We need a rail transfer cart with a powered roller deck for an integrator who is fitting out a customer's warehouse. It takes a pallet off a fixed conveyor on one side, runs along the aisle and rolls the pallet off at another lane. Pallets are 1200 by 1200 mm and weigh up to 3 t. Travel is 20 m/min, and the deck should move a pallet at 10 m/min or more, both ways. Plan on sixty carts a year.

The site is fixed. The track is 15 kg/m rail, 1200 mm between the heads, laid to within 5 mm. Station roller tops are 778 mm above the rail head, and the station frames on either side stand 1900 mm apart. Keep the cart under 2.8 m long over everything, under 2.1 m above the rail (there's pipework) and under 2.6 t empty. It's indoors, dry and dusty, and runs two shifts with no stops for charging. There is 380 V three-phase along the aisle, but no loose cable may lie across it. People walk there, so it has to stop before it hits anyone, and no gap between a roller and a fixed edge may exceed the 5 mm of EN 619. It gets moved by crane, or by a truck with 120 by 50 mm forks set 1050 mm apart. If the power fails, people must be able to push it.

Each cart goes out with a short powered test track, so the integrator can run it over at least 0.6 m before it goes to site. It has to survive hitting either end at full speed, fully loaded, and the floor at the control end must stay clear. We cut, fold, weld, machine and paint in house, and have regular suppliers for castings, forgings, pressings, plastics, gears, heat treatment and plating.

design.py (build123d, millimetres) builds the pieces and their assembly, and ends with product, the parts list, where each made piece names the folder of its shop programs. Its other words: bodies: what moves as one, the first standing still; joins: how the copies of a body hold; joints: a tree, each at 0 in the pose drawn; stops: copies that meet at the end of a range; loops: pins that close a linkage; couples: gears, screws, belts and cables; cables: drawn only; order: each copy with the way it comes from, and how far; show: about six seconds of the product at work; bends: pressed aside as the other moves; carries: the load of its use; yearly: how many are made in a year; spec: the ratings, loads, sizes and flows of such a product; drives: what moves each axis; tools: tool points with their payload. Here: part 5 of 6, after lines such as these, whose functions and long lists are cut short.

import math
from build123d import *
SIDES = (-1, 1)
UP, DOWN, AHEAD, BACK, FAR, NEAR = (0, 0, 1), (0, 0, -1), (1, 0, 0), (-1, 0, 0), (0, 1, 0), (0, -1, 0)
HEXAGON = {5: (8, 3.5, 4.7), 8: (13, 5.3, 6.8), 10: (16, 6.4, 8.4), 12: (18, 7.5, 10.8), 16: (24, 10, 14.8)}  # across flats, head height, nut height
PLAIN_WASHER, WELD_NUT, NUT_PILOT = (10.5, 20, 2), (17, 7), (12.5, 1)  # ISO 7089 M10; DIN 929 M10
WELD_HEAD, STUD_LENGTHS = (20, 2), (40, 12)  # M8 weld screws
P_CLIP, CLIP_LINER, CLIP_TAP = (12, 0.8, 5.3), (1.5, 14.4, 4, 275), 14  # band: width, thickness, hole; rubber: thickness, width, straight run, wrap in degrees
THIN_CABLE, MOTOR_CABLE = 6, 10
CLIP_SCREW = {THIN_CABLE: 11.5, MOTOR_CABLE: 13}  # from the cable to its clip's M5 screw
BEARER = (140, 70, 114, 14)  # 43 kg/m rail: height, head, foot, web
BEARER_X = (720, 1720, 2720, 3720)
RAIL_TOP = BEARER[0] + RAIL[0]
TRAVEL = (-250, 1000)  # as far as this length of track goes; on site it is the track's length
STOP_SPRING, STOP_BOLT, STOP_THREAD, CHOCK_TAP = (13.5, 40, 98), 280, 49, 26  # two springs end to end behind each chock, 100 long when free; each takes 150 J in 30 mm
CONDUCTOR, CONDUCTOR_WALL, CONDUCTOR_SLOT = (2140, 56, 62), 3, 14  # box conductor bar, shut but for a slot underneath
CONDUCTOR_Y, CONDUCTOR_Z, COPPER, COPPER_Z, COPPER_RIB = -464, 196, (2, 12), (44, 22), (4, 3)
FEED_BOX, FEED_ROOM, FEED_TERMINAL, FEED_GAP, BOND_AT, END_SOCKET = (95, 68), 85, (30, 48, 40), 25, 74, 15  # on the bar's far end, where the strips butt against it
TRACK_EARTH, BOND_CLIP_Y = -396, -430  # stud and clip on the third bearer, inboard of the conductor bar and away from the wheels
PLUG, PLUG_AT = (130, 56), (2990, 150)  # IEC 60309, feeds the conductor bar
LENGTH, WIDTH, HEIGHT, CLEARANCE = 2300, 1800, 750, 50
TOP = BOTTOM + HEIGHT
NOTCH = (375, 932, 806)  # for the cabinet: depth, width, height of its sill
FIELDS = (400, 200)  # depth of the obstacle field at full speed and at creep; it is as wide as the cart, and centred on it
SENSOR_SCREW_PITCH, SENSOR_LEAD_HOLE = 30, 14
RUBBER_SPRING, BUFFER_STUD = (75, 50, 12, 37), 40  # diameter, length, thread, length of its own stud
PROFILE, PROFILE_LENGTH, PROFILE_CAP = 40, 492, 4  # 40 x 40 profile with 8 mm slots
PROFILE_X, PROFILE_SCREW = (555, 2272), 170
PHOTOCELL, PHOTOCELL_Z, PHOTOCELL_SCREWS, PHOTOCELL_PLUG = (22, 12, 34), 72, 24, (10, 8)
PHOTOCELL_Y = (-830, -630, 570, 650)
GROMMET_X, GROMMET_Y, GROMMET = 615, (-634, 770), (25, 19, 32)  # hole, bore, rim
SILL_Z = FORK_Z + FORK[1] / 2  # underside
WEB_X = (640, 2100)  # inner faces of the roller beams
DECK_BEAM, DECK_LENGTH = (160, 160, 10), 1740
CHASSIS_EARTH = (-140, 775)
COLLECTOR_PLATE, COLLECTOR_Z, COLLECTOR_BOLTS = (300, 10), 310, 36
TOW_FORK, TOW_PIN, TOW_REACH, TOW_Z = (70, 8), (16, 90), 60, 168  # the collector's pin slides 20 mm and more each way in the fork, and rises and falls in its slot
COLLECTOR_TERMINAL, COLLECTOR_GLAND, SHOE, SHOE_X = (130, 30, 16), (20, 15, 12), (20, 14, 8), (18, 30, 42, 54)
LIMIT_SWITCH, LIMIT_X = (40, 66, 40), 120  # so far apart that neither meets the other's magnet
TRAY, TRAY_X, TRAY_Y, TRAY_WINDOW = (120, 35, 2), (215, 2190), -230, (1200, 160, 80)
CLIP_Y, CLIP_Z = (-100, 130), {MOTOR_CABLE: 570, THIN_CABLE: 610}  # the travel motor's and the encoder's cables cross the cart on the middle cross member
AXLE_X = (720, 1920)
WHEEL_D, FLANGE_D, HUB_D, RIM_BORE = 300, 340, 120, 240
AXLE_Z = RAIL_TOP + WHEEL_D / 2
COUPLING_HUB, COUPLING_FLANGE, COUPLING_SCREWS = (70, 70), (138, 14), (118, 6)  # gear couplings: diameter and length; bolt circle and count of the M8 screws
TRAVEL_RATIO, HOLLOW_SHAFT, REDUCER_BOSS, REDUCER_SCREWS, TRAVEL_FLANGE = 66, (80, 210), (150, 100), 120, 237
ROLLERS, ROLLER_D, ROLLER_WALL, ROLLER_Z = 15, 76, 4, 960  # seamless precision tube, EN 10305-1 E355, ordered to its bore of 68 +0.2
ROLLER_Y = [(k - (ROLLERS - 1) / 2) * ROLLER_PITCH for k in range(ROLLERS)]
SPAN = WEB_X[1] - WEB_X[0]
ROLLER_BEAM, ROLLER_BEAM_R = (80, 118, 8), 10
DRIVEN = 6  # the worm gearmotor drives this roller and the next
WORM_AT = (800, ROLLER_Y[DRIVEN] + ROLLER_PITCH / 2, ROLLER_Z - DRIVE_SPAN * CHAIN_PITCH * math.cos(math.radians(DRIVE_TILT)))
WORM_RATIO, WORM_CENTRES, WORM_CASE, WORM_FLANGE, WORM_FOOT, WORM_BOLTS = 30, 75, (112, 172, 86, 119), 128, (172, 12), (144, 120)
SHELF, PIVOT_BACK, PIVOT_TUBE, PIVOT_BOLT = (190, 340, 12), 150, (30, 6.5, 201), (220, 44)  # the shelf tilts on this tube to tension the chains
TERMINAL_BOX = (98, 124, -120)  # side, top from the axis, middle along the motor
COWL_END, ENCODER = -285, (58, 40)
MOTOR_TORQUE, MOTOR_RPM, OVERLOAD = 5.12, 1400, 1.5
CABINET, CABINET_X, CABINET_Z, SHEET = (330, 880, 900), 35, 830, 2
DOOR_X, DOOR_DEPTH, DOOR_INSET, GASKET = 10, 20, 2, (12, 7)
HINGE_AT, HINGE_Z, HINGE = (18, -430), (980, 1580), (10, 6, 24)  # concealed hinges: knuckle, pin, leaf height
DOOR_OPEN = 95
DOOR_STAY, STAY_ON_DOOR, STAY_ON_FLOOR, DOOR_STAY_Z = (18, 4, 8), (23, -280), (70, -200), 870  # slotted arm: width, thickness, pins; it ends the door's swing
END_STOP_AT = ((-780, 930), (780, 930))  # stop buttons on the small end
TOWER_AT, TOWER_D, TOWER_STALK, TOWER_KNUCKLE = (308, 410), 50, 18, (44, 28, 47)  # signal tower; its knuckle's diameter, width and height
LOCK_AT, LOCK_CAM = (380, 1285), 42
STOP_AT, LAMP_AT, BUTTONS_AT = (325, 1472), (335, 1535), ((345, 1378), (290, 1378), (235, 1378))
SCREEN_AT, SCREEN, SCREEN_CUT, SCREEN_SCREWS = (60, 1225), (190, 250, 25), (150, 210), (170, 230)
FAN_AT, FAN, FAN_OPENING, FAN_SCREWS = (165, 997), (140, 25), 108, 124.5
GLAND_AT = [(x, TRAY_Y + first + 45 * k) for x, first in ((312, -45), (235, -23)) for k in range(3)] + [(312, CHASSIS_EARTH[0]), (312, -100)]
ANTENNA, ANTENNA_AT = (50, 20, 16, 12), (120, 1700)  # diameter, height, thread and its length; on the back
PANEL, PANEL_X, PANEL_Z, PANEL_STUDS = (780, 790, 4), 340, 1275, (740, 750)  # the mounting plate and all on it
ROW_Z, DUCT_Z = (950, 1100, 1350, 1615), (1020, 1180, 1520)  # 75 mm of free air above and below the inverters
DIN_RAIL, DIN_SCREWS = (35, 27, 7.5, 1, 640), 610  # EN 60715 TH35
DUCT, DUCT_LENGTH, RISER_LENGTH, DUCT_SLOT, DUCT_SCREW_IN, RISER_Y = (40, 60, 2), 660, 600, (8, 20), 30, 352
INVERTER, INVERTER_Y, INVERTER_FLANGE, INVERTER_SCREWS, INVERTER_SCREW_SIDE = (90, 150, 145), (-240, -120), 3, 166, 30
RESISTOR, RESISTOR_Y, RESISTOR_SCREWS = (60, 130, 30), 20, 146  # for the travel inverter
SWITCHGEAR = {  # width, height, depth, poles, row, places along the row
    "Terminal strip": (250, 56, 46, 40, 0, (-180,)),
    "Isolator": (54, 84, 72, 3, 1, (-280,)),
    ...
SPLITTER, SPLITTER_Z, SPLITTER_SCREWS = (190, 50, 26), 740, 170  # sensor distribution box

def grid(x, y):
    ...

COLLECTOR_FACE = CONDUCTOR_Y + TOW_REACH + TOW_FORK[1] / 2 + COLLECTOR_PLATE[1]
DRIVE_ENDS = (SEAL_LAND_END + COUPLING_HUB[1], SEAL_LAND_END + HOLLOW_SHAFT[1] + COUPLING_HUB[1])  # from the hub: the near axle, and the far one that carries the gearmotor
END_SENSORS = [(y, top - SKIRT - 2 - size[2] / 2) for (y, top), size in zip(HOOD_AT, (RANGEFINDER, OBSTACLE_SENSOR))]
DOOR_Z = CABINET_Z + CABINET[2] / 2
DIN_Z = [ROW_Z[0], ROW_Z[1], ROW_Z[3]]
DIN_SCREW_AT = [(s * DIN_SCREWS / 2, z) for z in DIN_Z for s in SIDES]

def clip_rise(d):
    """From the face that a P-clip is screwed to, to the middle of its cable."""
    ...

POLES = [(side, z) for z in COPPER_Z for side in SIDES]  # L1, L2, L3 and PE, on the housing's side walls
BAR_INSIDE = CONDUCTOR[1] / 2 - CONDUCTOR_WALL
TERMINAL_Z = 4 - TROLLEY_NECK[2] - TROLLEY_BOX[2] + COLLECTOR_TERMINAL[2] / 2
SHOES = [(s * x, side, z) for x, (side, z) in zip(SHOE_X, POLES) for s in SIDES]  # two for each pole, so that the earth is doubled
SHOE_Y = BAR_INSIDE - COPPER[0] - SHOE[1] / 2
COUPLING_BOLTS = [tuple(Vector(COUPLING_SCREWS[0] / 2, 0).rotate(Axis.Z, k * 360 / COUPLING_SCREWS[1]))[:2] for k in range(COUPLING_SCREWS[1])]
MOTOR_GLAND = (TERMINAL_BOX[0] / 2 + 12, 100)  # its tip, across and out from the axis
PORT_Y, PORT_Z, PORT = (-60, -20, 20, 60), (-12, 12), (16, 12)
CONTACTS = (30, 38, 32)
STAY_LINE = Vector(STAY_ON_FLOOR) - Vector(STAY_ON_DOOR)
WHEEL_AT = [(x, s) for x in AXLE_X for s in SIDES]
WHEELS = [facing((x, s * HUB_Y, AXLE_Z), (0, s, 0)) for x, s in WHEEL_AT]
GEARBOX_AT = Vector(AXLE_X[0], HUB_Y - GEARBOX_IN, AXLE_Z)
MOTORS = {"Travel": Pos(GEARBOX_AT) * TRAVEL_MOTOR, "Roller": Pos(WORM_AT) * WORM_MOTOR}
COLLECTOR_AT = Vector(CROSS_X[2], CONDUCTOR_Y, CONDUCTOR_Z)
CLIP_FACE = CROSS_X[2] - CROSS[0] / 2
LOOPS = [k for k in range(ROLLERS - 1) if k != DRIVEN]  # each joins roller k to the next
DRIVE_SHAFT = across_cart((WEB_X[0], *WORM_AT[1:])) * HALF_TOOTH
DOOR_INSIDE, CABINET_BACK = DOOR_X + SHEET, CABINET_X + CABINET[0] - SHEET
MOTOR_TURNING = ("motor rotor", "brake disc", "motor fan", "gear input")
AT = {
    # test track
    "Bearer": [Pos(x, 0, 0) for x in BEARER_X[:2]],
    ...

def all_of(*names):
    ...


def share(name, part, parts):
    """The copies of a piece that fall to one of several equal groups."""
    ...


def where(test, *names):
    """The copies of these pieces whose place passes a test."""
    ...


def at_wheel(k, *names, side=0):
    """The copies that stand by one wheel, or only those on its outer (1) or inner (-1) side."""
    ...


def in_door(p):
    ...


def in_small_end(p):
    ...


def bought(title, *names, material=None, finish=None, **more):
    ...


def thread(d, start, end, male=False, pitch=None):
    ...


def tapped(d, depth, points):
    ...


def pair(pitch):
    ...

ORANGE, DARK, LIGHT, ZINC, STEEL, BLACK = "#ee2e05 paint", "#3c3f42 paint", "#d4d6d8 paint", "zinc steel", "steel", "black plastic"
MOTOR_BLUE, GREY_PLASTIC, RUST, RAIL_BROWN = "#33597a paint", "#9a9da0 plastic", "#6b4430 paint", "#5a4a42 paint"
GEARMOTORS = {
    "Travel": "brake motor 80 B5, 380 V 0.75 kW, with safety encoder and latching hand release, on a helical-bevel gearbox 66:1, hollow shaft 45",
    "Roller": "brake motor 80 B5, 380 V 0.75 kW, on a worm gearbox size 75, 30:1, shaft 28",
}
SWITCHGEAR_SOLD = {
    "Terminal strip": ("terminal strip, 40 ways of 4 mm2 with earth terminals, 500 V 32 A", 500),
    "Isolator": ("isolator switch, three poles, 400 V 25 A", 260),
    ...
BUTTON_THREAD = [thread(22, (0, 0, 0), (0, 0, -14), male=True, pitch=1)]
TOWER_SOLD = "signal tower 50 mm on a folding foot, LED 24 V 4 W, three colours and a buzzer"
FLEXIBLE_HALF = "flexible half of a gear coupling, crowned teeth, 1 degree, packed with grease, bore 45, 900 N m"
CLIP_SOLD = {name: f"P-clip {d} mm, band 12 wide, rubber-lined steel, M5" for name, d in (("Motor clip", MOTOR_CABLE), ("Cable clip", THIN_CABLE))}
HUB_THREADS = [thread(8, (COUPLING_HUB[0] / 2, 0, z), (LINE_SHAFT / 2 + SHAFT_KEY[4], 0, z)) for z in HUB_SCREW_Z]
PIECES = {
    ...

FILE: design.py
    **bought("shaft seal DIN 3760 A 50 x 72 x 8", "Cover seal", material="rubber NBR", finish="black rubber"),
    **bought("rigid half of a gear coupling, bore 45, 900 N m", "Coupling half", material="steel C45", finish="blackened steel", threads=tapped(8, -COUPLING_FLANGE[1], COUPLING_BOLTS) + HUB_THREADS[:1]),
    **bought(FLEXIBLE_HALF, "Coupling hub", material="steel C45", finish="blackened steel", threads=HUB_THREADS[1:]),
    **bought(FLEXIBLE_HALF, "Coupling sleeve", material="steel C45", finish="blackened steel"),
    **bought(FLEXIBLE_HALF, "Coupling seal", material="rubber NBR", finish="black rubber"),
    **bought("rubber bush on a steel sleeve 16 x 36, for a 40 bore", "Torque bush", material="rubber NR", finish="black rubber"),
    **bought("rubber buffer 75 x 50 with an M12 stud and an M12 hole", "Rubber spring", material="rubber NR", finish="black rubber", grams=480,
             threads=[thread(12, (0, 0, 0), (0, 0, -RUBBER_SPRING[3]), male=True), thread(12, (0, 0, RUBBER_SPRING[1]), (0, 0, RUBBER_SPRING[1] - 14))]),
    **bought("BEARING 6205", "Roller bearing outer ring", "Roller bearing inner ring"),
    **bought("bore circlip DIN 472 52 x 2, groove 55 x 2.15", "Circlip", material="spring steel", finish="blackened steel", flexible=True),
    **bought("roller chain ISO 606 10B-1, 30 links", "Chain loop", material="steel C45", finish="blackened steel"),
    **bought("roller chain ISO 606 10B-1, 48 links", "Drive chain", material="steel C45", finish="blackened steel"),
    **bought("parallel key DIN6885 A 20 x 12 x 80", "Axle key", material="steel C45", finish=STEEL),
    **bought("parallel key DIN6885 A 14 x 9 x 63", "Shaft key", material="steel C45", finish=STEEL),
    **bought("parallel key DIN6885 A 14 x 9 x 125", "Gearbox key", material="steel C45", finish=STEEL),
    **bought("parallel key DIN6885 A 8 x 7 x 50", "Sprocket key", material="steel C45", finish=STEEL),
    **bought("grease nipple DIN 71412 A M6", "Grease nipple", material="free-cutting steel 11SMnPb30", finish=ZINC, threads=[thread(6, (0, 0, 0), (0, 0, -5.5), male=True)]),
    # fasteners
    **bought("ISO4017 M16x35", "End bolt"), **bought("ISO4017 M16x45", "Box bolt"), **bought("ISO4017 M16x80", "Torque bolt"), **bought("ISO4017 M12x80", "Jack bolt"),
    **bought("hexagon bolt DIN 931 M16 x 220", "Pivot bolt", material="bolt steel 23MnB4", finish=ZINC, threads=[thread(16, (0, 0, PIVOT_BOLT[1] - PIVOT_BOLT[0]), (0, 0, -PIVOT_BOLT[0]), male=True)]),
    **bought("hexagon bolt DIN 931 M12 x 280", "Stop bolt", material="bolt steel 23MnB4", finish=ZINC, threads=[thread(12, (0, 0, STOP_THREAD - STOP_BOLT), (0, 0, -STOP_BOLT), male=True)]),
    **bought("ISO4017 M12x25", "Deck bolt"), **bought("ISO4017 M10x25", "Guide screw"), **bought("ISO7089 M10", "Guide washer"), **bought("ISO4017 M8x20", "Cabinet bolt"),
    **bought("weld nut DIN 929 M10", "Eye nut", material="mild steel S235", finish=ORANGE, threads=[thread(10, (0, 0, -NUT_PILOT[1]), (0, 0, WELD_NUT[1]))]),
    **bought("ISO7040 M16", "Torque nut"), **bought("ISO7040 M5", "Magnet nut"), **bought("ISO4032 M8", "Plate nut"),
    **{f"{name} washer": {"bought": f"spring lock washer M{d}, DIN 127 B", "material": "spring steel", "finish": ZINC}
       for name, d in (("Box", 16), ("End", 16), ("Arm", 12), ("Deck", 12), ("Gearmotor", 10))},
    **bought("ISO4762 M12x30", "Arm screw"), **bought("ISO4762 M8x25", "Coupling screw"), **bought("ISO4762 M10x25", "Gearmotor screw"),
    **bought("ISO4762 M8x20", "Conductor screw", "Target screw", "Collector screw"), **bought("ISO4762 M8x30", "Cover screw"),
    **bought("ISO4762 M5x16", "Sensor screw"), **bought("ISO4762 M5x25", "Magnet screw"), **bought("ISO4762 M5x35", "Sensor box screw"), **bought("ISO4762 M5x50", "Limit switch screw"),
    **bought("ISO7380 M6x12", "Tray screw", "Lug screw", "Skirt screw", "Ledge screw"), **bought("ISO7380 M6x16", "Housing screw", "Rail screw", "Post screw"), **bought("ISO7380 M10x20", "Top screw"),
    **bought("ISO7045 M3x12", "Photocell screw", "Reflector screw"), **bought("ISO7045 M4x8", "Plate screw"),
    **bought("ISO7045 M4x10", "Screen screw", "Fan screw", "Filter screw"), **bought("ISO7045 M5x12", "Clip screw"),
    **bought("ISO4026 M6x10", "Set screw"), **bought("ISO4026 M8x8", "Hub screw"), **bought("ISO2338 12x30", "Dowel"),
    **{name: {"bought": title, "material": ZINC, "finish": ZINC} for name, title in CLIP_SOLD.items()},
    **{f"{name} liner": {"bought": title, "material": "rubber EPDM", "finish": "black rubber"} for name, title in CLIP_SOLD.items()},
    **bought("slot nut M6 for an 8 mm slot", "Rail nut", "Post nut", material="mild steel S235", finish=ZINC, threads=[thread(6, (0, 0, 1.2), (0, 0, -6.4))]),
    **{name: {"bought": f"weld screw M8 x {length}, flat head", "material": "mild steel S235", "finish": "copper", "threads": [thread(8, (0, 0, WELD_HEAD[1]), (0, 0, WELD_HEAD[1] + length), male=True)]}
       for name, length in zip(("Weld stud", "Earth stud"), STUD_LENGTHS)},
    **bought("ISO4032 M8", "Earth nut"), **bought("toothed lock washer DIN 6798 A 8.4", "Lock washer", material="spring steel", finish=ZINC), **bought("ROD M12x40", "Buffer stud"),
    # sensors
    **bought("end cap for a 40 x 40 profile", "Profile cap", material="PA6", finish=BLACK),
    **bought("open grommet 19 x 25 for 5 mm plate", "Grommet", material="rubber EPDM", finish="black rubber"),
    **bought("edge grommet, oval 160 x 80, for 2 mm sheet", "Tray grommet", material="rubber EPDM", finish="black rubber"),
    **bought("photocell 24 V 0.5 W with an M8 plug, taught to a reflector or to the load itself", "Photocell", material="ABS", finish="#55585a plastic", grams=20, threads=tapped(3, 8, [p[::-1] for p in pair(PHOTOCELL_SCREWS)])),
    **bought("prismatic reflector 44 x 44", "Reflector", material="acrylic", finish="#e8e4e0 plastic", threads=tapped(3, 8, pair(SENSOR_SCREW_PITCH))),
    **bought("laser rangefinder 24 V 3 W, 50 m", "Rangefinder", material="ABS", finish=BLACK, grams=260, threads=tapped(5, 13, pair(SENSOR_SCREW_PITCH))),
    **bought(f"scanning obstacle sensor 24 V 2 W, taught fields {WIDTH} wide and {FIELDS[0]} or {FIELDS[1]} deep, chosen by two inputs, two monitored outputs", "Obstacle sensor",
             material="ABS", finish="#b81808 plastic", grams=130, threads=tapped(5, 13, pair(SENSOR_SCREW_PITCH))),
    **bought("bistable magnetic proximity sensor 24 V 0.3 W, two channels, for the ends of travel", "Limit switch", material="PBT-GF30", finish="#e0b400 plastic", grams=150),
    **bought("sensor distribution box 24 V, eight M12 sockets, two of them with eight poles, and a trunk outlet", "Sensor box", material="PA6", finish=BLACK, grams=260),
    # cabinet
    **bought("self-adhesive door gasket 12 x 7", "Gasket", material="foam", finish="black rubber"),
    **bought("concealed weld-on cabinet hinge, lift-off, pin 6", "Hinge frame leaf", "Hinge door leaf", material="mild steel S235", finish=ZINC),
    **bought("weld-on cabinet door stay with a slotted arm", "Door stay bracket", "Door stay arm", material="mild steel S235", finish=ZINC),
    **bought("weld-on floor pin for a cabinet door stay", "Door stay pin", material="mild steel S235", finish=ZINC),
    **bought(TOWER_SOLD, "Tower base", material="ABS", finish=BLACK, threads=BUTTON_THREAD),
    **{f"{colour} lens": {"bought": TOWER_SOLD, "material": "PC", "finish": f"{shade} plastic", "grams": 60} for colour, shade in (("Green", "#12a862"), ("Yellow", "#f5c400"), ("Red", "#c8081e"))},
    **bought("quarter-turn cabinet lock M22", "Lock barrel", material="zinc", finish="chrome", threads=[thread(22, (0, 0, 0), (0, 0, -20), male=True, pitch=1)]),
    **bought("quarter-turn cabinet lock M22", "Lock plug", "Lock cam", material="zinc", finish="chrome"),
    **bought("legend disc 60 with a raised rim, for an emergency stop", "Stop disc", material="PVC", finish="#f2c200 plastic"),
    **bought("emergency stop button 22 mm, head 40, twist to release", "Stop barrel", material="PA6", finish=BLACK, threads=BUTTON_THREAD),
    **bought("emergency stop button 22 mm, head 40, twist to release", "Stop head", material="PA6", finish="#d01010 plastic"),
    **bought("pilot lamp head 22 mm, LED 24 V 0.5 W", "Lamp barrel", material="PA6", finish=BLACK, threads=BUTTON_THREAD),
    **bought("pilot lamp head 22 mm, LED 24 V 0.5 W", "Lamp lens", material="PC", finish="#3a3a3a plastic"),
    **bought("push button 22 mm, flush", "Button barrel", material="PA6", finish="chrome", threads=BUTTON_THREAD),
    **bought("push button 22 mm, flush", "Button cap", material="PA6", finish=BLACK),
    **bought("panel nut M22 x 1", "Panel nut", material="zinc", threads=[thread(22, (0, 0, 0), (0, 0, 4), pitch=1)]),
    **bought("clip-on contact block, two circuits, 24 V 3 A", "Contact block", material="PA6", finish=BLACK, grams=30),
    **bought("touch screen 24 V 8 W", "Screen case", material="ABS", finish="#c4cad0 plastic", grams=900, threads=tapped(4, 10, grid(*SCREEN_SCREWS))),
    **bought("touch screen 24 V 8 W", "Touch panel", material="PET", finish="#14161a plastic"),
    **bought("fan 140 x 25, 24 V 4 W, with finger guard", "Fan frame", material="PBT-GF30", finish=BLACK, threads=tapped(4, FAN[1], grid(FAN_SCREWS, FAN_SCREWS))),
    **bought("fan 140 x 25, 24 V 4 W, with finger guard", "Fan rotor", material="PBT-GF30", finish=BLACK),
    **bought("outlet filter 150 x 150 with louvres", "Filter", material="ABS", finish="#d4d6d8 plastic", threads=tapped(4, 9, grid(FAN_SCREWS, FAN_SCREWS))),
    **bought("cable gland M20 x 1.5, for 6 to 12 mm", "Gland", material="PA6", finish=GREY_PLASTIC, threads=[thread(20, (0, 0, 0), (0, 0, -9), male=True, pitch=1.5)]),
    **bought("gland lock nut M20 x 1.5", "Gland nut", material="PA6", finish=GREY_PLASTIC, threads=[thread(20, (0, 0, 0), (0, 0, 4), pitch=1.5)]),
    **bought("puck antenna 2.4 GHz, M16 stud", "Antenna", material="ABS", finish=BLACK, threads=[thread(ANTENNA[2], (0, 0, 0), (0, 0, -ANTENNA[3]), male=True, pitch=1.5)]),
    **bought("panel nut M16 x 1.5", "Antenna nut", material="zinc", threads=[thread(ANTENNA[2], (0, 0, 0), (0, 0, 4), pitch=1.5)]),
    **bought("mounting rail EN 60715 TH35 x 7.5", "DIN rail", material="galvanised steel DX51D", finish=ZINC),
    **bought("slotted wiring duct 40 x 60", "Duct", "Riser", material="PVC", finish=GREY_PLASTIC),
    **bought("clip-on lid for a wiring duct 40 wide", "Duct lid", "Riser lid", material="PVC", finish=GREY_PLASTIC),
    **bought("inverter 380 V 0.75 kW with a brake chopper and safe torque off, 2.5 A, 3.8 A for 60 s", "Inverter", material="PC-ABS V0", finish="#2e3134 plastic", grams=1400),
    **bought("braking resistor 400 ohm 100 W, 1.5 kW for 3 s, aluminium housed", "Braking resistor", material="aluminium 6063-T6", finish="aluminium", grams=450),
    **{name: {"bought": f"{title}, clip-on for a TH35 rail", "material": "PA6 V0", "finish": "#c8cacc plastic", "grams": grams} for name, (title, grams) in SWITCHGEAR_SOLD.items()},
}
PIECES["Travel gear case"]["threads"] = [thread(12, (x, REDUCER_BOSS[1], z), (x, REDUCER_BOSS[1] - 22, z)) for x, z in grid(*[REDUCER_SCREWS / math.sqrt(2)] * 2)]
PIECES["End bearer"]["threads"] = [*PIECES["Bearer"]["threads"], thread(5, *[(CLIP_SCREW[THIN_CABLE], BOND_CLIP_Y, BEARER[0] - depth) for depth in (0, CLIP_TAP)])]

# ---------------------------------------------------------------- what moves as one
TRACK = ("Bearer", "End bearer", "Running rail", "Wheel stop", "Stop spring", "Stop chock", "Stop bolt", "Buffer post", "Post pad", "Post buffer", "Conductor hanger", "Conductor screw", "Conductor housing", "Conductor",
         "Conductor cap", "Feed box", "Feed terminal", "Mains plug", "Target rail", "Target screw", "Switching magnet", "Magnet screw", "Magnet nut")
EARTHING = ("Earth stud", "Lock washer", "Earth nut")
ON_DOOR = ("Door", "Hinge door leaf", "Door stay bracket", "Lock barrel", "Stop disc", "Stop barrel", "Stop head", "Lamp barrel", "Lamp lens", "Button barrel", "Button cap", "Panel nut", "Contact block",
           "Screen case", "Touch panel", "Screen screw", *EARTHING)
AXLES = ("Drive axle", "Motor axle", "Axle")
ON_AXLES = (*AXLES, "Axle key", "Wheel", "Wheel bearing inner ring", "End plate", "End washer", "End bolt")
FLEXIBLE_PARTS = ("Coupling hub", "Coupling sleeve", "Coupling seal")
ON_LINE_SHAFT = ("Line shaft", "Shaft key", "Coupling half", *FLEXIBLE_PARTS, "Coupling screw", "Hub screw", "Gearbox key", "Travel gear output")
ON_ROLLERS = ("Roller tube", "Sprocket hub", "Idle hub", "Roller bearing outer ring", "Circlip")
IDLE_WHEELS = {"near idle wheel": 2, "far idle wheel": 3}
MOVING = {
    "drive wheelset": at_wheel(0, *ON_AXLES) + at_wheel(1, *ON_AXLES) + all_of(*ON_LINE_SHAFT),
    **{name: at_wheel(k, *ON_AXLES) for name, k in IDLE_WHEELS.items()},
    **{f"{drive.lower()} rotor": all_of(*[f"{drive} {part}" for part in MOTOR_TURNING]) for drive in MOTORS},
    "conveyor": all_of("Roller gear output", "Sprocket key", "Drive sprocket", "Set screw"),
    **{f"roller {k + 1}": [c for name in ON_ROLLERS for c in share(name, k, ROLLERS)] for k in range(ROLLERS)},
    "collector": all_of("Collector", "Collector terminal", "Collector shoe"),
    "door": where(in_door, *ON_DOOR),
    "door stay": all_of("Door stay arm"),
    "lock": all_of("Lock plug", "Lock cam"),
}
*CABINET_GLANDS, FEED_GLAND, BOND_GLAND = all_of("Gland")
*BOND_CLIP, BOND_SCREW = [all_of(name)[-1] for name in ("Cable clip", "Cable clip liner", "Clip screw")]
ON_FLOOR = all_of(*TRACK) + [FEED_GLAND, BOND_GLAND, *BOND_CLIP, BOND_SCREW] + [f"{name}-4" for name in EARTHING]
ELSEWHERE = set(ON_FLOOR).union(*MOVING.values())
# The fan's rotor, the buttons, the collector's shoes and wheels, the brake's hand release, the couplings' tilt and the sprung chocks are drawn at rest
BODIES = {"track": ON_FLOOR, "cart": [c for c in all_of(*AT) if c not in ELSEWHERE], **MOVING}


def each_to(name, base, how):
    """Joins the copies of a piece, in equal shares, to the copies of another."""
    return [[c, b, how] for k, b in enumerate(all_of(base)) for c in share(name, k, len(AT[base]))]


def all_to(copies, bases, how):
    return [[c, b, how] for c in copies for b in bases]


UPRIGHTS = [c for side in zip(all_of("Short upright"), all_of("Upright")) for c in side]
JOINS = [
    # rail steel is preheated to 250 degrees C for its welds
    *all_to(all_of("Running rail"), all_of("Bearer", "End bearer")[:3], "weld"), *each_to("Wheel stop", "Running rail", "weld"), ["End bearer-1", "Earth stud-4", "weld"],
    *all_to(all_of("Buffer post"), all_of("End bearer"), "weld"), *each_to("Post pad", "Buffer post", "weld"), *all_to(all_of("Conductor hanger", "Conductor cap"), ["Conductor housing-1"], "clamp"),
    *all_to(all_of("Fork tube", "Cross member", "Deck beam"), all_of("Sill"), "weld"),
    *all_to(share("Wheel beam", 0, 2), ["Fork tube-1", "Cross member-2", "Deck beam-1", "Motor bearer-1"], "weld"), *all_to(share("Wheel beam", 1, 2), ["Cross member-4", "Cross member-5"], "weld"),
    *[[c, f"Sill-{k % 2 + 1}", "weld"] for pads in (share("Axle pad", 0, 2), all_of("Buffer pad")) for k, c in enumerate(pads)],
    *[[pad, beam, "weld"] for pad, beam in zip(share("Axle pad", 1, 2), all_of("Wheel beam"))], *each_to("Post tie", "Front post", "weld"), *all_to(all_of("Post tie"), ["Deck beam-1"], "weld"),
    *each_to("Deck bar", "Deck beam", "weld"), *all_to(all_of("Front post"), ["Fork tube-1"], "weld"), *all_to(all_of("Rear post"), ["Deck beam-2"], "weld"),
    *[[cap, post, "weld"] for cap, post in zip(all_of("Lifting cap"), all_of("Front post", "Rear post"))],
    *all_to(all_of("Cabinet leg"), ["Cross member-1"], "weld"), *each_to("Cabinet bearer", "Cabinet leg", "weld"), *all_to(all_of("Cabinet bearer"), ["Deck beam-1"], "weld"),
    *each_to("Stay", "Sill", "weld"), *[[stay, UPRIGHTS[k // 2], "weld"] for k, stay in enumerate(all_of("Stay"))],
    *[join for name in ("Short upright", "Upright") for rail in ("Top rail", "Bottom rail") for join in each_to(name, rail, "weld")],
    *all_to(all_of("Torque lug"), ["Cross member-2"], "weld"), ["Collector plate-1", "Cross member-3", "weld"],
    # Wheels and their bearings are warmed and shrunk on
    *[[c, axle, "press"] for k, axle in enumerate(all_of(*AXLES)) for c in at_wheel(k, "Wheel", "Wheel bearing inner ring")],
    *each_to("Axle seal", "Axle box", "press"), *each_to("Cover seal", "Seal cover", "press"), ["Torque bush-1", "Torque arm-1", "press"], ["Pivot tube-1", "Motor shelf-1", "weld"],
    *each_to("Dowel", "Axle pad", "press"),
    *[[c, hub, "press"] for end, hubs in enumerate(("Sprocket hub", "Idle hub")) for c, hub in zip(all_of("Roller bearing outer ring")[end::2], all_of(hubs))],
    *all_to(all_of("Roller axle"), all_of("Roller beam"), "rests"), *each_to("Top bracket", "Roller beam", "weld"),
    *each_to("Sprocket hub", "Roller tube", "weld"), *each_to("Idle hub", "Roller tube", "weld"), ["Chain guard-1", "Roller beam-1", "weld"], ["Drive guard-1", "Chain guard-1", "weld"],
    ["Idle guard-1", "Roller beam-2", "weld"], *all_to(share("Guard strip", 0, 2), ["Chain guard-1"], "weld"), *all_to(share("Guard strip", 1, 2), ["Idle guard-1"], "weld"),
    *all_to(["Comb-1", *all_of("Eye nut"), *share("Guide block", 0, 2)], ["Large top-1"], "weld"), *all_to(all_of("Hood")[:2], ["Large wall-1"], "weld"),
    *all_to(["Comb-2", "Small wall-1", *share("Guide block", 1, 2)], ["Small top-1"], "weld"), ["Hood-3", "Small wall-1", "weld"],
    *each_to("Guide face", "Guide foot", "weld"), *each_to("Gusset", "Guide foot", "weld"), *each_to("Gusset", "Guide face", "weld"),
    *each_to("Profile cap", "Sensor rail", "press"),

    *all_to(all_of("Cabinet floor", "Cabinet roof", "Hinge frame leaf", "Weld stud"), ["Cabinet shell-1"], "weld"), *each_to("Hinge door leaf", "Door", "weld"), ["Gasket-1", "Cabinet shell-1", "glue"],
    ["Cabinet floor-1", "Earth stud-1", "weld"], ["Door-1", "Earth stud-2", "weld"], ["Deck beam-1", "Earth stud-3", "weld"],
    ["Door-1", "Door stay bracket-1", "weld"], ["Cabinet floor-1", "Door stay pin-1", "weld"],
    # Contact blocks, rail units and duct lids snap on from the front; their catches are not drawn, and the rail units slide on from the end
    *[[block, barrel, "clamp"] for block, barrel in zip(all_of("Contact block"), all_of("Stop barrel", "Lamp barrel", "Button barrel"))],
    *[[c, f"DIN rail-{DIN_Z.index(ROW_Z[row]) + 1}", "clamp"] for name, (*_, row, _) in SWITCHGEAR.items() for c in all_of(name)],
    *each_to("Duct lid", "Duct", "clamp"), *each_to("Riser lid", "Riser", "clamp"),
]


def hinge(name, at, axis, on="cart", **more):
    return {"name": name, "type": "hinge", "on": on, "moves": name, "at": list(at), "axis": list(axis), **more}


def chain_couple(roller, driver, chain):
    drive, sprocket = ("conveyor", "Drive sprocket-1") if driver is None else (f"roller {driver + 1}", f"Sprocket hub-{driver + 1}")
    return {"follows": f"roller {roller + 1}", "drive": drive, "between": [f"Sprocket hub-{roller + 1}", sprocket], "belt": chain}


JOINTS = [
    {"name": "travel", "type": "slide", "on": "track", "moves": "cart", "at": [sum(AXLE_X) / 2, 0, RAIL_TOP], "axis": list(AHEAD), "range": list(TRAVEL), "lifts_off": True},
    hinge("drive wheelset", (AXLE_X[0], 0, AXLE_Z), FAR),
    *[hinge(name, WHEELS[k].position, FAR) for name, k in IDLE_WHEELS.items()],
    {"name": "collector", "type": "slide", "on": "track", "moves": "collector", "at": list(COLLECTOR_AT), "axis": list(AHEAD)},
    hinge("travel rotor", MOTORS["Travel"].position, AHEAD),
    hinge("conveyor", WORM_AT, AHEAD),
    hinge("roller rotor", MOTORS["Roller"].position, FAR),
    *[hinge(f"roller {k + 1}", (sum(WEB_X) / 2, y, ROLLER_Z), AHEAD) for k, y in enumerate(ROLLER_Y)],
    hinge("door", (*HINGE_AT, DOOR_Z), UP, range=[0, DOOR_OPEN], after={"lock": 90}, lifts_off=True),
    hinge("door stay", (*STAY_ON_DOOR, DOOR_STAY_Z), UP, on="door"),
    hinge("lock", (DOOR_X, *LOCK_AT), AHEAD, on="door", range=[0, 90]),
]
SLOTS = [
    {"between": ["cart", "collector"], "type": "slot", "at": [COLLECTOR_AT.X, CONDUCTOR_Y + TOW_REACH, TOW_Z], "axis": list(FAR), "along": list(UP)},
    {"between": ["door stay", "cart"], "type": "slot", "at": [*STAY_ON_FLOOR, DOOR_STAY_Z + DOOR_STAY[1] / 2], "axis": list(UP), "along": list(STAY_LINE.normalized())},
]
ROLLING = 360 / (math.pi * WHEEL_D)  # degrees of a wheel per mm of travel
COUPLES = [
    {"follows": "drive wheelset", "drive": "travel", "ratio": ROLLING, "between": ["Wheel-1", "Running rail-1"], "friction": True},
    *[{"follows": name, "drive": "travel", "ratio": ROLLING, "between": [f"Wheel-{k + 1}", f"Running rail-{k - 1}"], "friction": True} for name, k in IDLE_WHEELS.items()],
    {"follows": "travel rotor", "drive": "drive wheelset", "ratio": TRAVEL_RATIO, "between": ["Travel gear input-1", "Travel gear output-1"], "unit": True},
    {"follows": "roller rotor", "drive": "conveyor", "ratio": WORM_RATIO, "between": ["Roller gear input-1", "Roller gear output-1"], "unit": True},
    *[chain_couple(DRIVEN + k, None, chain) for k, chain in enumerate(all_of("Drive chain"))],
    *[chain_couple(k, k + 1, chain) for k, chain in reversed(list(zip(LOOPS, all_of("Chain loop")))) if k < DRIVEN],
    *[chain_couple(k + 1, k, chain) for k, chain in zip(LOOPS, all_of("Chain loop")) if k > DRIVEN],
]
TRAVEL_FORCE = MOTOR_TORQUE * TRAVEL_RATIO * 0.93 / (WHEEL_D / 2000)  # 93% through the helical-bevel gears
CONVEYOR_TORQUE = MOTOR_TORQUE * WORM_RATIO * 0.76  # 76% through the worm
PAYLOAD = 3000


# ---------------------------------------------------------------- order of assembly
def put(copies, way=None, travel=0):
    step = {"put": all_of(copies) if isinstance(copies, str) else list(copies)}
    return {**step, "from": list(way), "travel": travel} if way else step


def from_both_sides(name, travel, ways=(NEAR, FAR)):
    """Each copy comes in from the side of the cart on which it stands."""
    places = dict(zip(all_of(name), AT[name]))
    return [put([c for c, place in places.items() if place.position.Y * s > 0], way, travel) for s, way in zip(SIDES, ways)]


def group(name, *steps):
    return {"group": name, "steps": list(steps)}


def axle_fittings(k):
    """What a front axle carries on its inner end: the far one the gearmotor, and each the rigid half of a coupling."""
    inward = (FAR, NEAR)[k]
    motor = [put("Gearbox key", AHEAD, 20), put(["@travel gearmotor"], inward, DRIVE_ENDS[k])] if k else []
    return [*motor, put(share("Shaft key", k, 2)[:1], AHEAD, 20), put(share("Coupling half", k, 2), inward, 90), put(share("Hub screw", k, 2)[:1], AHEAD, 20)]


def flexible_half(k):
    key, screw = (share(name, k, 2)[1:] for name in ("Shaft key", "Hub screw"))
    return [put(key, AHEAD, 20), put([f"{name}-{k + 1}" for name in FLEXIBLE_PARTS], (NEAR, FAR)[k], 90), put(screw, AHEAD, 20)]


def wheel_block(k):
    """One wheel on its axle, between its two boxes."""
    ways, reach = (FAR, NEAR)[:: -WHEEL_AT[k][1]], max(DRIVE_ENDS)  # toward the cart's middle, and away from it

    def both(travel, *names):
        return [put(copies, way, travel) for side, way in zip(SIDES, ways) if (copies := at_wheel(k, *names, side=side))]

    return group(
        f"wheel block {k + 1}",
        put(at_wheel(k, *AXLES)), put(at_wheel(k, "Axle key"), AHEAD, 20), put(at_wheel(k, "Wheel"), ways[1], 220), *both(reach, "Axle box"), *both(reach, "Axle seal"),
        *both(reach, "Wheel bearing outer ring", "Wheel bearing inner ring"), *both(30, "End plate"), *both(20, "End washer"), *both(50, "End bolt"), *both(reach, "Box cover", "Seal cover"),
        *both(reach, "Cover seal"), *both(40, "Cover screw"), put(at_wheel(k, "Grease nipple"), DOWN, 15), *(axle_fittings(k) if k < len(DRIVE_ENDS) else []),
    )


def gearmotor(drive):
    return put([c for c in all_of(*AT) if PIECES[c.rpartition("-")[0]].get("bought") == GEARMOTORS[drive]])


def roller(k):
    def both(travel, *names):
        return [put([share(name, k, ROLLERS)[e] for name in names], way, travel) for e, way in enumerate((BACK, AHEAD))]

    return group(
        f"roller {k + 1}",
        put(share("Roller tube", k, ROLLERS)), put(share("Sprocket hub", k, ROLLERS), BACK, 40), put(share("Idle hub", k, ROLLERS), AHEAD, 40),
        put(share("Roller axle", k, ROLLERS), AHEAD, SPAN),
        *both(60, "Roller bearing outer ring", "Roller bearing inner ring"), *both(40, "Circlip"), *both(30, "Roller sleeve"),
    )


def top_fittings(end):
    return [
        put(share("Comb", end, 2), DOWN, 100), put(share("Guide block", end, 2), UP, 20), put(share("Sensor rail", end, 2), UP, 20),
        *[put(share("Rail nut", 2 * end + e, 4), way, PROFILE_LENGTH) for e, way in enumerate((NEAR, FAR))], put(share("Rail screw", end, 2), DOWN, 25),
    ]


def earthing(k, way):
    return [put([f"{name}-{k}"], way, 40) for name in EARTHING]


def stop_buttons(test, outside):
    return [put(where(test, "Stop disc"), outside, 10), put(where(test, "Stop barrel", "Stop head"), outside, 40)]


def through_door(copies, first):
    """Into the cabinet by its door opening, and then to its place."""
    return {**put(copies), "path": [list(first), [-CABINET[0], 0, 0]]}


def from_below(copies, first):
    """Up between the chassis's members, and then to its place."""
    return {**put(copies), "path": [list(first), [0, 0, -HEIGHT]]}


PLATE_SCREWS = all_of("Plate screw")
RISER_SCREWS = PLATE_SCREWS[len(DIN_SCREW_AT) + 2 * len(DUCT_Z) :][:4]
CAPS, TOWER_NUT = all_of("Profile cap"), all_of("Panel nut")[-1:]
ORDER = [
    group("buffer posts", put("Buffer post"), put("Post pad", BACK, 20)),
    put(all_of("Bearer", "End bearer")), put("Running rail", UP, 50), put("Wheel stop", UP, 50), put(["@buffer posts"], UP, 50), *earthing(4, UP), put(BOND_CLIP, UP, 20), put([BOND_SCREW], UP, 20),
    put("Post buffer", BACK, 50), put(all_of("Stop spring")[::2], UP, 50), put(all_of("Stop spring")[1::2], UP, 50), put("Stop chock", UP, 50), put("Stop bolt", BACK, STOP_BOLT + 10),
    put("Conductor hanger", UP, 30), put("Conductor screw", UP, 30), put(all_of("Conductor housing", "Conductor", "Feed box", "Feed terminal"), AHEAD, CONDUCTOR[0] + 20),
    put(MOVING["collector"], BACK, COLLECTOR_AT.X), put("Conductor cap", BACK, 30), put([FEED_GLAND], AHEAD, 20), put([BOND_GLAND], DOWN, 20), put("Mains plug", UP, 50),
    group("targets", put("Target rail"), put("Switching magnet", UP, 20), put("Magnet screw", UP, 30), put("Magnet nut", DOWN, 15)), put(["@targets"], UP, 50), put("Target screw", UP, 30),
    group("travel gearmotor", gearmotor("Travel"), put("Torque arm", FAR, 30), put("Torque bush", FAR, 50), put("Arm washer", FAR, 20), put("Arm screw", FAR, 40)),
    group("line shaft", put("Line shaft"), *flexible_half(0), *flexible_half(1)),
    *[wheel_block(k) for k in range(len(WHEEL_AT))],
    group("motor shelf", put("Motor shelf"), put("Pivot tube", DOWN, 20)),
    group("roller gearmotor", gearmotor("Roller"), put("Sprocket key", DRIVE_SHAFT.x_axis.direction, 20), put("Drive sprocket", BACK, 80), put("Set screw", DRIVE_SHAFT.x_axis.direction, 20)),
    *[roller(k) for k in range(ROLLERS)],
    group("chain side beam", put(["Roller beam-1"]), put(share("Top bracket", 0, 2), UP, 150), put("Chain guard", AHEAD, 20), put(share("Guard strip", 0, 2), AHEAD, 20), put("Drive guard", DOWN, 20)),
    group("idle side beam", put(["Roller beam-2"]), put(share("Top bracket", 1, 2), UP, 150), put("Idle guard", BACK, 20), put(share("Guard strip", 1, 2), BACK, 20)),
    group("large wall", put("Large wall"), put(all_of("Hood")[:2], BACK, 20)),
    group("large top", put("Large top"), put("Eye nut", DOWN, 20), *top_fittings(0), put("Top lug", DOWN, 20), put("Lug screw", UP, 20)),
    group(
        "small housing",
        put("Small top"), *top_fittings(1), put("Small wall", DOWN, 100), put(["Hood-3"], AHEAD, 20),
        *stop_buttons(in_small_end, AHEAD), put(where(in_small_end, "Panel nut"), BACK, 40), put(where(in_small_end, "Contact block"), BACK, 20),
    ),
    *[group(f"guide {k + 1}", put(share("Guide foot", k, 2)), put(share("Guide face", k, 2), UP, 20), put(share("Gusset", k, 2), UP, 70)) for k in (0, 1)],
    group(
        "wired plate",
        put("Mounting plate"), put(all_of("DIN rail", "Duct", "Inverter", "Braking resistor"), BACK, 20), put([c for c in PLATE_SCREWS if c not in RISER_SCREWS], BACK, 160),
        put(all_of(*SWITCHGEAR), FAR, DIN_RAIL[4] + 20), put("Riser", BACK, 70), put(RISER_SCREWS, BACK, 160), put(all_of("Duct lid", "Riser lid"), BACK, 10),
    ),
    group(
        "door",
        put("Door"), put("Hinge door leaf", AHEAD, 30), put(all_of("Door stay bracket", "Door stay arm"), AHEAD, 30), *earthing(2, AHEAD), *stop_buttons(in_door, BACK), put(all_of("Lamp barrel", "Lamp lens"), BACK, 40),
        put(all_of("Button barrel", "Button cap"), BACK, 40), put(all_of("Lock barrel", "Lock plug"), BACK, 40), put(where(in_door, "Panel nut"), AHEAD, 40), put("Lock cam", AHEAD, 20),
        put(where(in_door, "Contact block"), AHEAD, 20), put(all_of("Screen case", "Touch panel"), BACK, 50), put("Screen screw", AHEAD, 20),
    ),
    group(
        "cabinet",
        put("Cabinet floor"), put("Door stay pin", UP, 20), *earthing(1, UP), put("Floor strap", UP, 20), put("Cabinet shell", UP, 50), put("Cabinet roof", UP, 50),
        put("Weld stud", BACK, CABINET[0]), put("Hinge frame leaf", BACK, 20), put("Gasket", BACK, 40),
        put("Antenna", AHEAD, 20), {"put": all_of("Antenna nut"), "path": [[-20, 0, 0], [0, 0, -60], [-CABINET[0], 0, 0]]},
        put(all_of("Tower base", "Green lens", "Yellow lens", "Red lens"), UP, 20), {"put": TOWER_NUT, "path": [[0, 0, -60], [0, -60, 0], [-CABINET[0], 0, 0]]},
        put(CABINET_GLANDS, DOWN, 20), put("Gland nut", UP, 20), put(all_of("Fan frame", "Fan rotor"), FAR, 60), put("Fan screw", NEAR, 20), put("Filter", FAR, 20), through_door("Filter screw", (0, -60, 0)),
        put(share("Plate nut", 0, 2), BACK, 40), {"put": ["@wired plate"], "path": [[-STUD_LENGTHS[0], 0, 0], [0, 0, 15], [-CABINET[0], 0, 0]]}, put(share("Plate nut", 1, 2), BACK, 30),
    ),
    group(
        "cart",
        put("Fork tube"), put("Sill", UP, 50), put("Cross member", UP, 180), put("Wheel beam", UP, 220), put("Motor bearer", UP, 180), put("Deck beam", UP, 50), put("Deck bar", UP, 30),
        put(all_of("Front post", "Rear post", "Cabinet leg"), UP, 400), put("Post tie", UP, 320), put(all_of("Lifting cap", "Cabinet bearer"), UP, 100), put(all_of("Axle pad", "Torque lug", "Collector plate"), DOWN, 200),
        put(share("Buffer pad", 0, 2), BACK, 30), put(share("Buffer pad", 1, 2), AHEAD, 80),
        *from_both_sides("Stay", 50), *from_both_sides("Short upright", 30), *from_both_sides("Upright", 30), put("Bottom rail", DOWN, 30), *from_both_sides("Top rail", 80), *earthing(3, BACK),
        put(["@motor shelf"], UP, 60), {**put("Pivot bolt"), "path": [[-2 * PIVOT_BOLT[0] - 20, 0, 0], [0, 0, HEIGHT]]}, put("Jack bolt", UP, 100),
        put("Cable tray", BACK, TRAY_X[1]), put("Tray screw", UP, 50), put("Tray grommet", UP, 20),
        put(all_of("Motor clip", "Motor clip liner"), BACK, 20), put([c for c in all_of("Cable clip", "Cable clip liner") if c not in BOND_CLIP], BACK, 20), from_below(all_of("Clip screw")[:-1], (-30, 0, 0)),
        put("Dowel", DOWN, 40), put("Thin shim", DOWN, 250), put("Shim", DOWN, 250), put([f"@wheel block {k + 1}" for k in range(len(WHEEL_AT))], DOWN, 320), put("Box washer", DOWN, 30), put("Box bolt", DOWN, 60),
        put("Torque bolt", FAR, 90), put("Torque nut", NEAR, 30), put(["@line shaft"], DOWN, 320), *[from_below(share("Coupling screw", k, 2), (0, -100 * s, 0)) for k, s in enumerate(SIDES)],
        put("Tow fork", NEAR, 30), put("Collector screw", NEAR, 30), put("Limit switch", FAR, 30), put("Limit switch screw", FAR, 60), put("Sensor box", BACK, 30), put("Sensor box screw", BACK, 45),
        put(["@roller gearmotor"], UP, 300), put("Gearmotor washer", UP, 220), put("Gearmotor screw", UP, 220),
        put(["@chain side beam"], UP, 400), {"put": ["@idle side beam"], "path": [[-ROLLER_BEAM[0], 0, 0], [0, 0, 200]]}, put("Deck washer", UP, 130), put("Deck bolt", UP, 130), put("Near skirt", NEAR, 80), put("Far skirt", FAR, 80), *from_both_sides("Skirt screw", 20), put("Ledge screw", UP, 70),
        put([f"@roller {k + 1}" for k in range(ROLLERS)], UP, 100),
        {"put": all_of("Chain loop", "Drive chain"), "in_place": "opened"},
        put(share("Rubber spring", 0, 2), BACK, 50), put(share("Rubber spring", 1, 2), AHEAD, 50), put(["@large wall", "@small housing"], UP, HEIGHT + 20),
        *[put(share(name, end, 2), way, 50) for name in ("Buffer stud", "Buffer stem") for end, way in enumerate((BACK, AHEAD))],
        put(["Rangefinder-1", "Obstacle sensor-1"], BACK, 60), put(all_of("Sensor screw")[:4], AHEAD, 20), put(["Obstacle sensor-2"], AHEAD, 60), put(all_of("Sensor screw")[4:], BACK, 20),
        put(["@cabinet"], UP, 250), through_door("Cabinet bolt", (0, 0, 70)),
        {"put": ["@large top"], "path": [[0, 0, 110], [NOTCH[0] + 100, 0, 0], [0, 0, 100]]},
        put("Seam shim", DOWN, HEIGHT), put("Rail shim", DOWN, 40), *from_both_sides("Housing screw", 25), put("Top screw", UP, 30),
        put("Grommet", UP, 20), put(["@guide 1", "@guide 2"], UP, 20), put("Guide washer", UP, 70), put("Guide screw", UP, 70),
        *from_both_sides("Post nut", PROFILE_LENGTH), put(CAPS[::2], NEAR, 20), put(CAPS[1::2], FAR, 20), put(all_of("Sensor post", "Reflector post"), UP, 20), put("Post screw", UP, 110),
        put("Photocell", FAR, 20), put("Photocell screw", NEAR, 20), put("Reflector", BACK, 20), put("Reflector screw", AHEAD, 20),
        {"put": ["@door"], "path": [[0, 0, HINGE[2] + 1], [0, -27, 0], [-CABINET[0], 0, 0]]},
    ),
    put(["@cart"], UP, 100),
]


# ---------------------------------------------------------------- cables
def lay(d, corners, finish="black rubber", body="cart"):
    """A cable through these corners, each rounded to 3.6 diameters or as far as its legs allow."""
    points = [Vector(c) for c in corners]
    legs = [b - a for a, b in zip(points, points[1:])]
    ways = [leg.normalized() for leg in legs]
    room = [leg.length if k in (0, len(legs) - 1) else leg.length / 2 for k, leg in enumerate(legs)]
    stations = [(points[0], ways[0])]
    for k, corner in enumerate(points[1:-1]):
        cut = min(3.6 * d * math.tan(math.radians(ways[k].get_angle(ways[k + 1]) / 2)), room[k] - 0.5, room[k + 1] - 0.5)
        stations += [(corner - ways[k] * cut, ways[k]), (corner + ways[k + 1] * cut, ways[k + 1])]
    stations.append((points[-1], ways[-1]))
    return {"d": d, "finish": finish, "through": [[body, [round(v, 1) for v in point], [round(v, 3) for v in way]] for point, way in stations]}


def steps(start, *moves):
    """Corners from a start; each move sets one coordinate, as ("x", 120)."""
    corners = [tuple(start)]
    for axis, value in moves:
        corners.append(tuple(value if name == axis else old for name, old in zip("xyz", corners[-1])))
    return corners


FEED_Z, TRAY_LANE = CONDUCTOR_Z + CONDUCTOR[2] / 2, SILL_Z + TRAY[2] + 10
COPPER_END = BEARER_X[1] + CONDUCTOR[0] / 2
CORD_END = COPPER_END + FEED_GAP + FEED_TERMINAL[0]
STUD_TIP, END_STOP_X = WELD_HEAD[1] + STUD_LENGTHS[1], LENGTH - 26
PORT_X = WEB_X[0] - DECK_BEAM[0] - SPLITTER[2] - PORT[1]
PORT_LOW, PORT_HIGH = (SPLITTER_Z + z for z in PORT_Z)
STRIP_UNDER = ROW_Z[0] - SWITCHGEAR["Terminal strip"][1] / 2
MOTOR_ENTRY = {drive: tuple((place * Pos(-MOTOR_GLAND[0], MOTOR_GLAND[1], TERMINAL_BOX[2])).position) for drive, place in MOTORS.items()}


def from_strip(gland, z):
    """From the terminal strip down through a gland, to the height z."""
    (x, y), strip_x = GLAND_AT[gland], GLAND_AT[0][0]
    return [(strip_x, y, STRIP_UNDER), *([(strip_x, y, 882), (x, y, 882)] if x != strip_x else []), (x, y, z)]


def onward(corners, *moves):
    return corners + steps(corners[-1], *moves)[1:]


def joined(*runs):
    """One cable that runs over several bodies."""
    return {**runs[0], "through": [station for run in runs for station in run["through"]]}


def feed_jumper(side, z, finish):
    """From the feed terminal onto the end of a copper strip."""
    return lay(3, steps((COPPER_END + FEED_GAP, CONDUCTOR_Y + side * (BAR_INSIDE - COPPER[0] - 0.5), CONDUCTOR_Z + z), ("x", COPPER_END)), finish, "track")


def shoe_lead(x, side, z, finish):
    """From a shoe down the trolley's neck to its terminal."""
    corners = steps((x, side * (SHOE_Y - SHOE[1] / 2), z), ("y", 0), ("z", TERMINAL_Z + COLLECTOR_TERMINAL[2] / 2))
    return lay(2.5, [COLLECTOR_AT + corner for corner in corners], finish, "collector")


def supply_cable():
    """From the terminal strip by the tray, down beside the conductor bar, and in a slack bow into the collector's gland."""
    low, beside, terminal_x = CONDUCTOR_Z + TERMINAL_Z, CONDUCTOR_Y + TOW_REACH - 5, COLLECTOR_AT.X - COLLECTOR_TERMINAL[0] / 2
    fixed = onward(from_strip(3, TRAY_LANE), ("x", 1190), ("z", COLLECTOR_Z + 40)) + [(1110, beside, COLLECTOR_Z + 40), (1110, beside, low), (1170, CONDUCTOR_Y, low), (terminal_x - 45, CONDUCTOR_Y, low)]
    return joined(lay(11, fixed), lay(11, steps((terminal_x - 25, CONDUCTOR_Y, low), ("x", terminal_x)), body="collector"))


def earth_bond():
    """Down out of the feed box, back under the conductor bar, and inboard along the bearer's head through its clip to the stud."""
    low, nut = BEARER[0] + clip_rise(THIN_CABLE), TRACK_EARTH - HEXAGON[8][0] / 2
    return lay(THIN_CABLE, steps((CORD_END, CONDUCTOR_Y, FEED_Z - 10), ("x", COPPER_END + BOND_AT), ("z", low), ("x", BEARER_X[2]), ("y", nut)), EARTH, "track")


def travel_cable(d, gland, *moves):
    """From the terminal strip by the tray, and up to its clips on the cross member."""
    return lay(d, onward(from_strip(gland, TRAY_LANE), ("x", CLIP_FACE - clip_rise(d)), ("z", CLIP_Z[d]), *moves))


def photocell_lead(k):
    side, outer = SIDES[k // 2], k in (0, 3)
    cell, hole = (PROFILE_X[0], PHOTOCELL_Y[k] + PHOTOCELL[1] / 2), (GROMMET_X, GROMMET_Y[k // 2] + side * (4.5 if outer else -4.5))
    above, lane = TOP + PROFILE + 18, 370 if outer else 385
    return lay(8, onward([(*cell, TOP + PROFILE + PHOTOCELL_Z - PHOTOCELL[2] / 2 - PHOTOCELL_PLUG[1]), (*cell, above), (*hole, above)], ("z", 925), ("x", lane), ("z", PORT_HIGH), ("y", side * PORT_Y[2 if outer else 3]), ("x", PORT_X)))


def terminal(name, y, edge):
    """A point on the upper (1) or lower (-1) edge of a unit on the plate, and the duct beside it."""
    height, row = {"Inverter": (INVERTER[1], 2), "Braking resistor": (RESISTOR[1], 2)}.get(name) or SWITCHGEAR[name][1:5:3]
    return y, ROW_Z[row] + edge * height / 2, DUCT_Z[row if edge > 0 else row - 1]


def wire(k, d, finish, start, end):
    """Along the ducts, and by a riser where it changes rows; k spreads the wires over the duct's section."""
    (y0, z0, duct0), (y1, z1, duct1) = terminal(*start), terminal(*end)
    x = PANEL_X - 14 - 5.5 * (k % 6)
    if (y0, duct0) == (y1, duct1):
        return lay(d, [(x, y0, z0), (x, y1, z1)], finish)
    riser = [("y", math.copysign(RISER_Y, y0 + y1)), ("z", duct1)] if duct0 != duct1 else []
    return lay(d, steps((x, y0, z0), ("z", duct0), *riser, ("y", y1), ("z", z1)), finish)


def under_strip(k, y):
    """The k-th of the thin leads that drop from the terminal strip inside the cabinet."""
    return steps((PANEL_X - 8 - 6 * k, y, STRIP_UNDER), ("z", 889 - 6 * k))


def door_lead(k, d, finish, y, z, x=DOOR_INSIDE + 22):
    """Rises beside the hinges, where it only twists as the door opens, and crosses the door at the height z."""
    lane = HINGE_AT[1] + 35 + 6 * k
    fixed = lay(d, onward(under_strip(k, -298), ("y", lane), ("x", 75), ("z", 930)), finish)
    moving = lay(d, steps((x, lane, z - 30), ("z", z), ("y", y)), finish, "door")
    return joined(fixed, moving)


POWER, CONTROL, EARTH = "black rubber", "#1c3f9e plastic", "#7fb018 plastic"
CORES = ("#5a3a22 plastic", "black plastic", "#808080 plastic", EARTH)  # L1, L2, L3, PE
WIRES = [
    (5, POWER, ("Terminal strip", -280, 1), ("Isolator", -280, -1)),
    (5, POWER, ("Isolator", -280, 1), ("Contactor", -200, 1)),
    (5, POWER, ("Contactor", -200, -1), ("Contactor", -140, -1)),
    (5, POWER, ("Contactor", -140, 1), ("Breaker", -60, 1)),
    (5, POWER, ("Breaker", -40, 1), ("Breaker", 0, 1)),
    (5, POWER, ("Breaker", -60, -1), ("Inverter", -240, 1)),
    (5, POWER, ("Breaker", 0, -1), ("Inverter", -120, 1)),
    (5, POWER, ("Inverter", -240, -1), ("Terminal strip", -180, 1)),
    (5, POWER, ("Inverter", -120, -1), ("Terminal strip", -260, 1)),
    (4, POWER, ("Isolator", -260, 1), ("Breaker", 60, 1)),
    (4, POWER, ("Breaker", 60, -1), ("Power supply", -280, -1)),
    (3, POWER, ("Breaker", -40, -1), ("Brake relay", 140, -1)),
    (3, POWER, ("Breaker", 20, -1), ("Brake relay", 180, -1)),
    (3, POWER, ("Brake relay", 140, 1), ("Terminal strip", -160, 1)),
    (3, POWER, ("Brake relay", 180, 1), ("Terminal strip", -240, 1)),
    (3, CONTROL, ("Power supply", -240, -1), ("PLC", -180, -1)),
    (3, CONTROL, ("Power supply", -260, -1), ("Safety relay", 0, -1)),
    (3, CONTROL, ("Safety relay", 20, -1), ("Contactor", -220, 1)),
    (3, CONTROL, ("Safety relay", 40, -1), ("Contactor", -160, 1)),
    (3, CONTROL, ("PLC", -160, -1), ("Inverter", -200, 1)),
    (3, CONTROL, ("PLC", -80, -1), ("Inverter", -80, 1)),
    (3, CONTROL, ("PLC", -60, -1), ("Radio link", 120, -1)),
    (3, CONTROL, ("Travel monitor", 180, -1), ("Brake relay", 140, 1)),
    (3, CONTROL, ("PLC", -100, -1), ("Brake relay", 180, 1)),
    (5, CONTROL, ("PLC", -140, -1), ("Terminal strip", -80, 1)),
    (3, CONTROL, ("Safety relay", 20, -1), ("Terminal strip", -100, 1)),  # stop buttons
    (3, CONTROL, ("Power supply", -240, -1), ("Terminal strip", -120, 1)),
    (3, CONTROL, ("Safety relay", 0, -1), ("Terminal strip", -140, 1)),  # reset button
    (5, CONTROL, ("Travel monitor", 240, -1), ("Terminal strip", -60, 1)),  # obstacle sensors, their choice of field, and limit switches
    (3, CONTROL, ("Safety relay", 0, -1), ("Contactor", -180, 1)),  # feedback, through both mirror contacts
    (3, CONTROL, ("Contactor", -180, -1), ("Contactor", -120, -1)),
    (3, CONTROL, ("Contactor", -120, 1), ("Safety relay", 40, -1)),
    (3, CONTROL, ("Safety relay", 20, -1), ("PLC", -120, -1)),  # status
    (5, POWER, ("Inverter", -220, -1), ("Braking resistor", RESISTOR_Y - 20, -1)),
    (3, CONTROL, ("Power supply", -260, -1), ("Travel monitor", 180, -1)),
    (3, CONTROL, ("Travel monitor", 200, -1), ("PLC", -60, -1)),  # direction and speed asked for; status and encoder count
    (3, CONTROL, ("Travel monitor", 220, -1), ("Inverter", -260, 1)),  # safe torque off
    (4, CONTROL, ("Travel monitor", 260, -1), ("Terminal strip", -200, 1)),  # encoder and both jog buttons
]

# Rails: 380 V three-phase and earth, 6 A, from the mains plug by the conductor bar, the collector's eight shoes with their leads, and the supply cable to the terminal strip and the isolator.
#   The site's socket has a type B residual-current breaker. Each pole has two shoes; the feed's earth is also bonded to the welded track, and so through the wheels to the cart.
#   Behind the two safety contactors, a 6 A breaker feeds each inverter (2.5 A, 3.8 A peak; the motors take 2 A, 3 A peak) and its brake relay.
#   Behind the third breaker, the power supply gives 24 V 5 A to the PLC, safety relay, travel monitor, radio link, screen, fan, signal tower and sensors (2.1 A in all).
# Travel motor and brake: inverter 1 and brake relay 1, by a screened 7 x 1 cable; its chopper feeds the braking resistor. Roller motor and brake: inverter 2 and brake relay 2, likewise.
# Encoder: the travel monitor, by its own cable. Rangefinder: the PLC's RS-485, by its own cable; its reflector stands on the site's end wall. Radio link: the PLC's Ethernet, and coax to the antenna.
# The safety relay drops both contactors, and so both motors and both brake coils, without the PLC. It has only the stop buttons on it, with two channels each:
#   the one on the door (door loom), and the two on the small end (in series, by their own cable).
#   The first door button resets the relay, if the contactors' mirror contacts show both open; its status output goes to a PLC input.
# The travel monitor stops travel alone, by inverter 1's safe torque off and brake relay 1; the contactors stay in, and the rollers run on.
#   It reads both obstacle sensors and both limit switches (two channels each, by the sensor box and trunk), the encoder, and the other two door buttons, which jog at creep while held.
#   At standstill it heeds neither field and keeps the torque off, so that reset, screen and transfer work with someone at the door. A move starts only if the field ahead is clear.
#   On the move it heeds only the field ahead: the deep one, or the shallow one while the encoder shows creep, 3 m/min or less. An arm reaches the door's buttons from outside the shallow one.
#   The PLC stops the cart by the rangefinder, and creeps from 150 mm before a station: the track's buffers are then 450 from the sensor, and 300 at the station, always outside the field.
#   A tripped limit switch bars only travel toward its own end: the jog button for the other way takes the cart back past the magnet, which closes the switch again.
#   Without power, the cart is to be pushed with the travel brake's hand release latched off; as drawn, that is reached only from under the cart or with the far skirt off.
# Screen and lamp: door loom to the PLC. Signal tower and buzzer: four PLC outputs, by their own cable; they warn before and during every move.
# Fan: 24 V from the terminal strip. Chassis, cabinet, plate, door and track each have an earth wire.
# A cable or loom of several cores is drawn as one, and ends on its unit without its plug or ring lug
CABLES = [
    lay(12, [(*PLUG_AT, PLUG[1] / 2), (PLUG_AT[0], CONDUCTOR_Y / 2, PLUG[1] / 2), (PLUG_AT[0], CONDUCTOR_Y, FEED_Z), (CORD_END, CONDUCTOR_Y, FEED_Z)], body="track"),
    earth_bond(),
    *[feed_jumper(*pole, finish) for pole, finish in zip(POLES, CORES)],
    *[shoe_lead(*shoe, CORES[k // 2]) for k, shoe in enumerate(SHOES)],
    supply_cable(),
    travel_cable(MOTOR_CABLE, 2, *[(axis, MOTOR_ENTRY["Travel"]["xyz".index(axis)]) for axis in "yxz"]),
    lay(MOTOR_CABLE, onward(from_strip(0, TRAY_LANE), ("x", 930), ("z", 640)) + [(*MOTOR_ENTRY["Roller"][:2], 690), MOTOR_ENTRY["Roller"]]),
    travel_cable(THIN_CABLE, 4, ("y", GEARBOX_AT.Y), ("z", AXLE_Z + ENCODER[0] / 2)),
    lay(6, onward(from_strip(1, 690), ("x", 262), ("y", END_SENSORS[0][0]), ("z", END_SENSORS[0][1]), ("x", 0))),
    lay(9, onward(from_strip(5, SPLITTER_Z), ("x", WEB_X[0] - DECK_BEAM[0] - SPLITTER[2] / 2), ("y", -SPLITTER[0] / 2))),
    lay(6, onward(from_strip(6, CHASSIS_EARTH[1]), ("x", WEB_X[0] - DECK_BEAM[0] - STUD_TIP)), EARTH),
    lay(5, steps((LENGTH, *END_SENSORS[1]), ("x", 2250), ("z", TRAY_LANE), ("y", TRAY_Y), ("x", 378), ("z", 685), ("y", PORT_Y[3]), ("z", PORT_LOW), ("x", PORT_X))),
    lay(5, steps((0, *END_SENSORS[1]), ("x", 335), ("z", PORT_LOW), ("y", PORT_Y[2]), ("x", PORT_X))),
    lay(5, steps((COLLECTOR_AT.X - LIMIT_X, COLLECTOR_FACE + 25, COLLECTOR_Z + LIMIT_SWITCH[1] / 2), ("z", 400), ("y", TRAY_Y - 10), ("z", TRAY_LANE), ("x", 400), ("z", PORT_LOW), ("y", PORT_Y[0]), ("x", PORT_X))),
    lay(5, steps((COLLECTOR_AT.X + LIMIT_X - LIMIT_SWITCH[0] / 2, COLLECTOR_FACE + 25, COLLECTOR_Z), ("x", 1290), ("y", TRAY_Y + 10), ("x", 1220), ("z", TRAY_LANE), ("x", 355), ("z", PORT_LOW), ("y", PORT_Y[1]), ("x", PORT_X))),
    *[photocell_lead(k) for k in range(len(PHOTOCELL_Y))],
    lay(6, onward(from_strip(7, 560), ("y", TRAY_Y + 32), ("z", TRAY_LANE), ("x", END_STOP_X), ("z", END_STOP_AT[0][1] - 12), ("y", END_STOP_AT[0][0] + CONTACTS[0] / 2))),
    lay(6, steps((END_STOP_X, END_STOP_AT[0][0] + CONTACTS[0] / 2, END_STOP_AT[0][1]), ("y", END_STOP_AT[1][0] - CONTACTS[0] / 2))),
    lay(5, steps((*TOWER_AT, CABINET_Z + CABINET[2] - 14), ("z", 1688), ("y", SWITCHGEAR["PLC"][5][0]), ("z", ROW_Z[3] + SWITCHGEAR["PLC"][1] / 2))),
    *[wire(k, *run) for k, run in enumerate(WIRES)],
    door_lead(0, 4, CONTROL, LAMP_AT[0] - CONTACTS[0] / 2, LAMP_AT[1]),
    door_lead(1, 4, CONTROL, STOP_AT[0] - CONTACTS[0] / 2, STOP_AT[1]),
    door_lead(2, 4, CONTROL, BUTTONS_AT[-1][0] - CONTACTS[0] / 2, BUTTONS_AT[-1][1]),
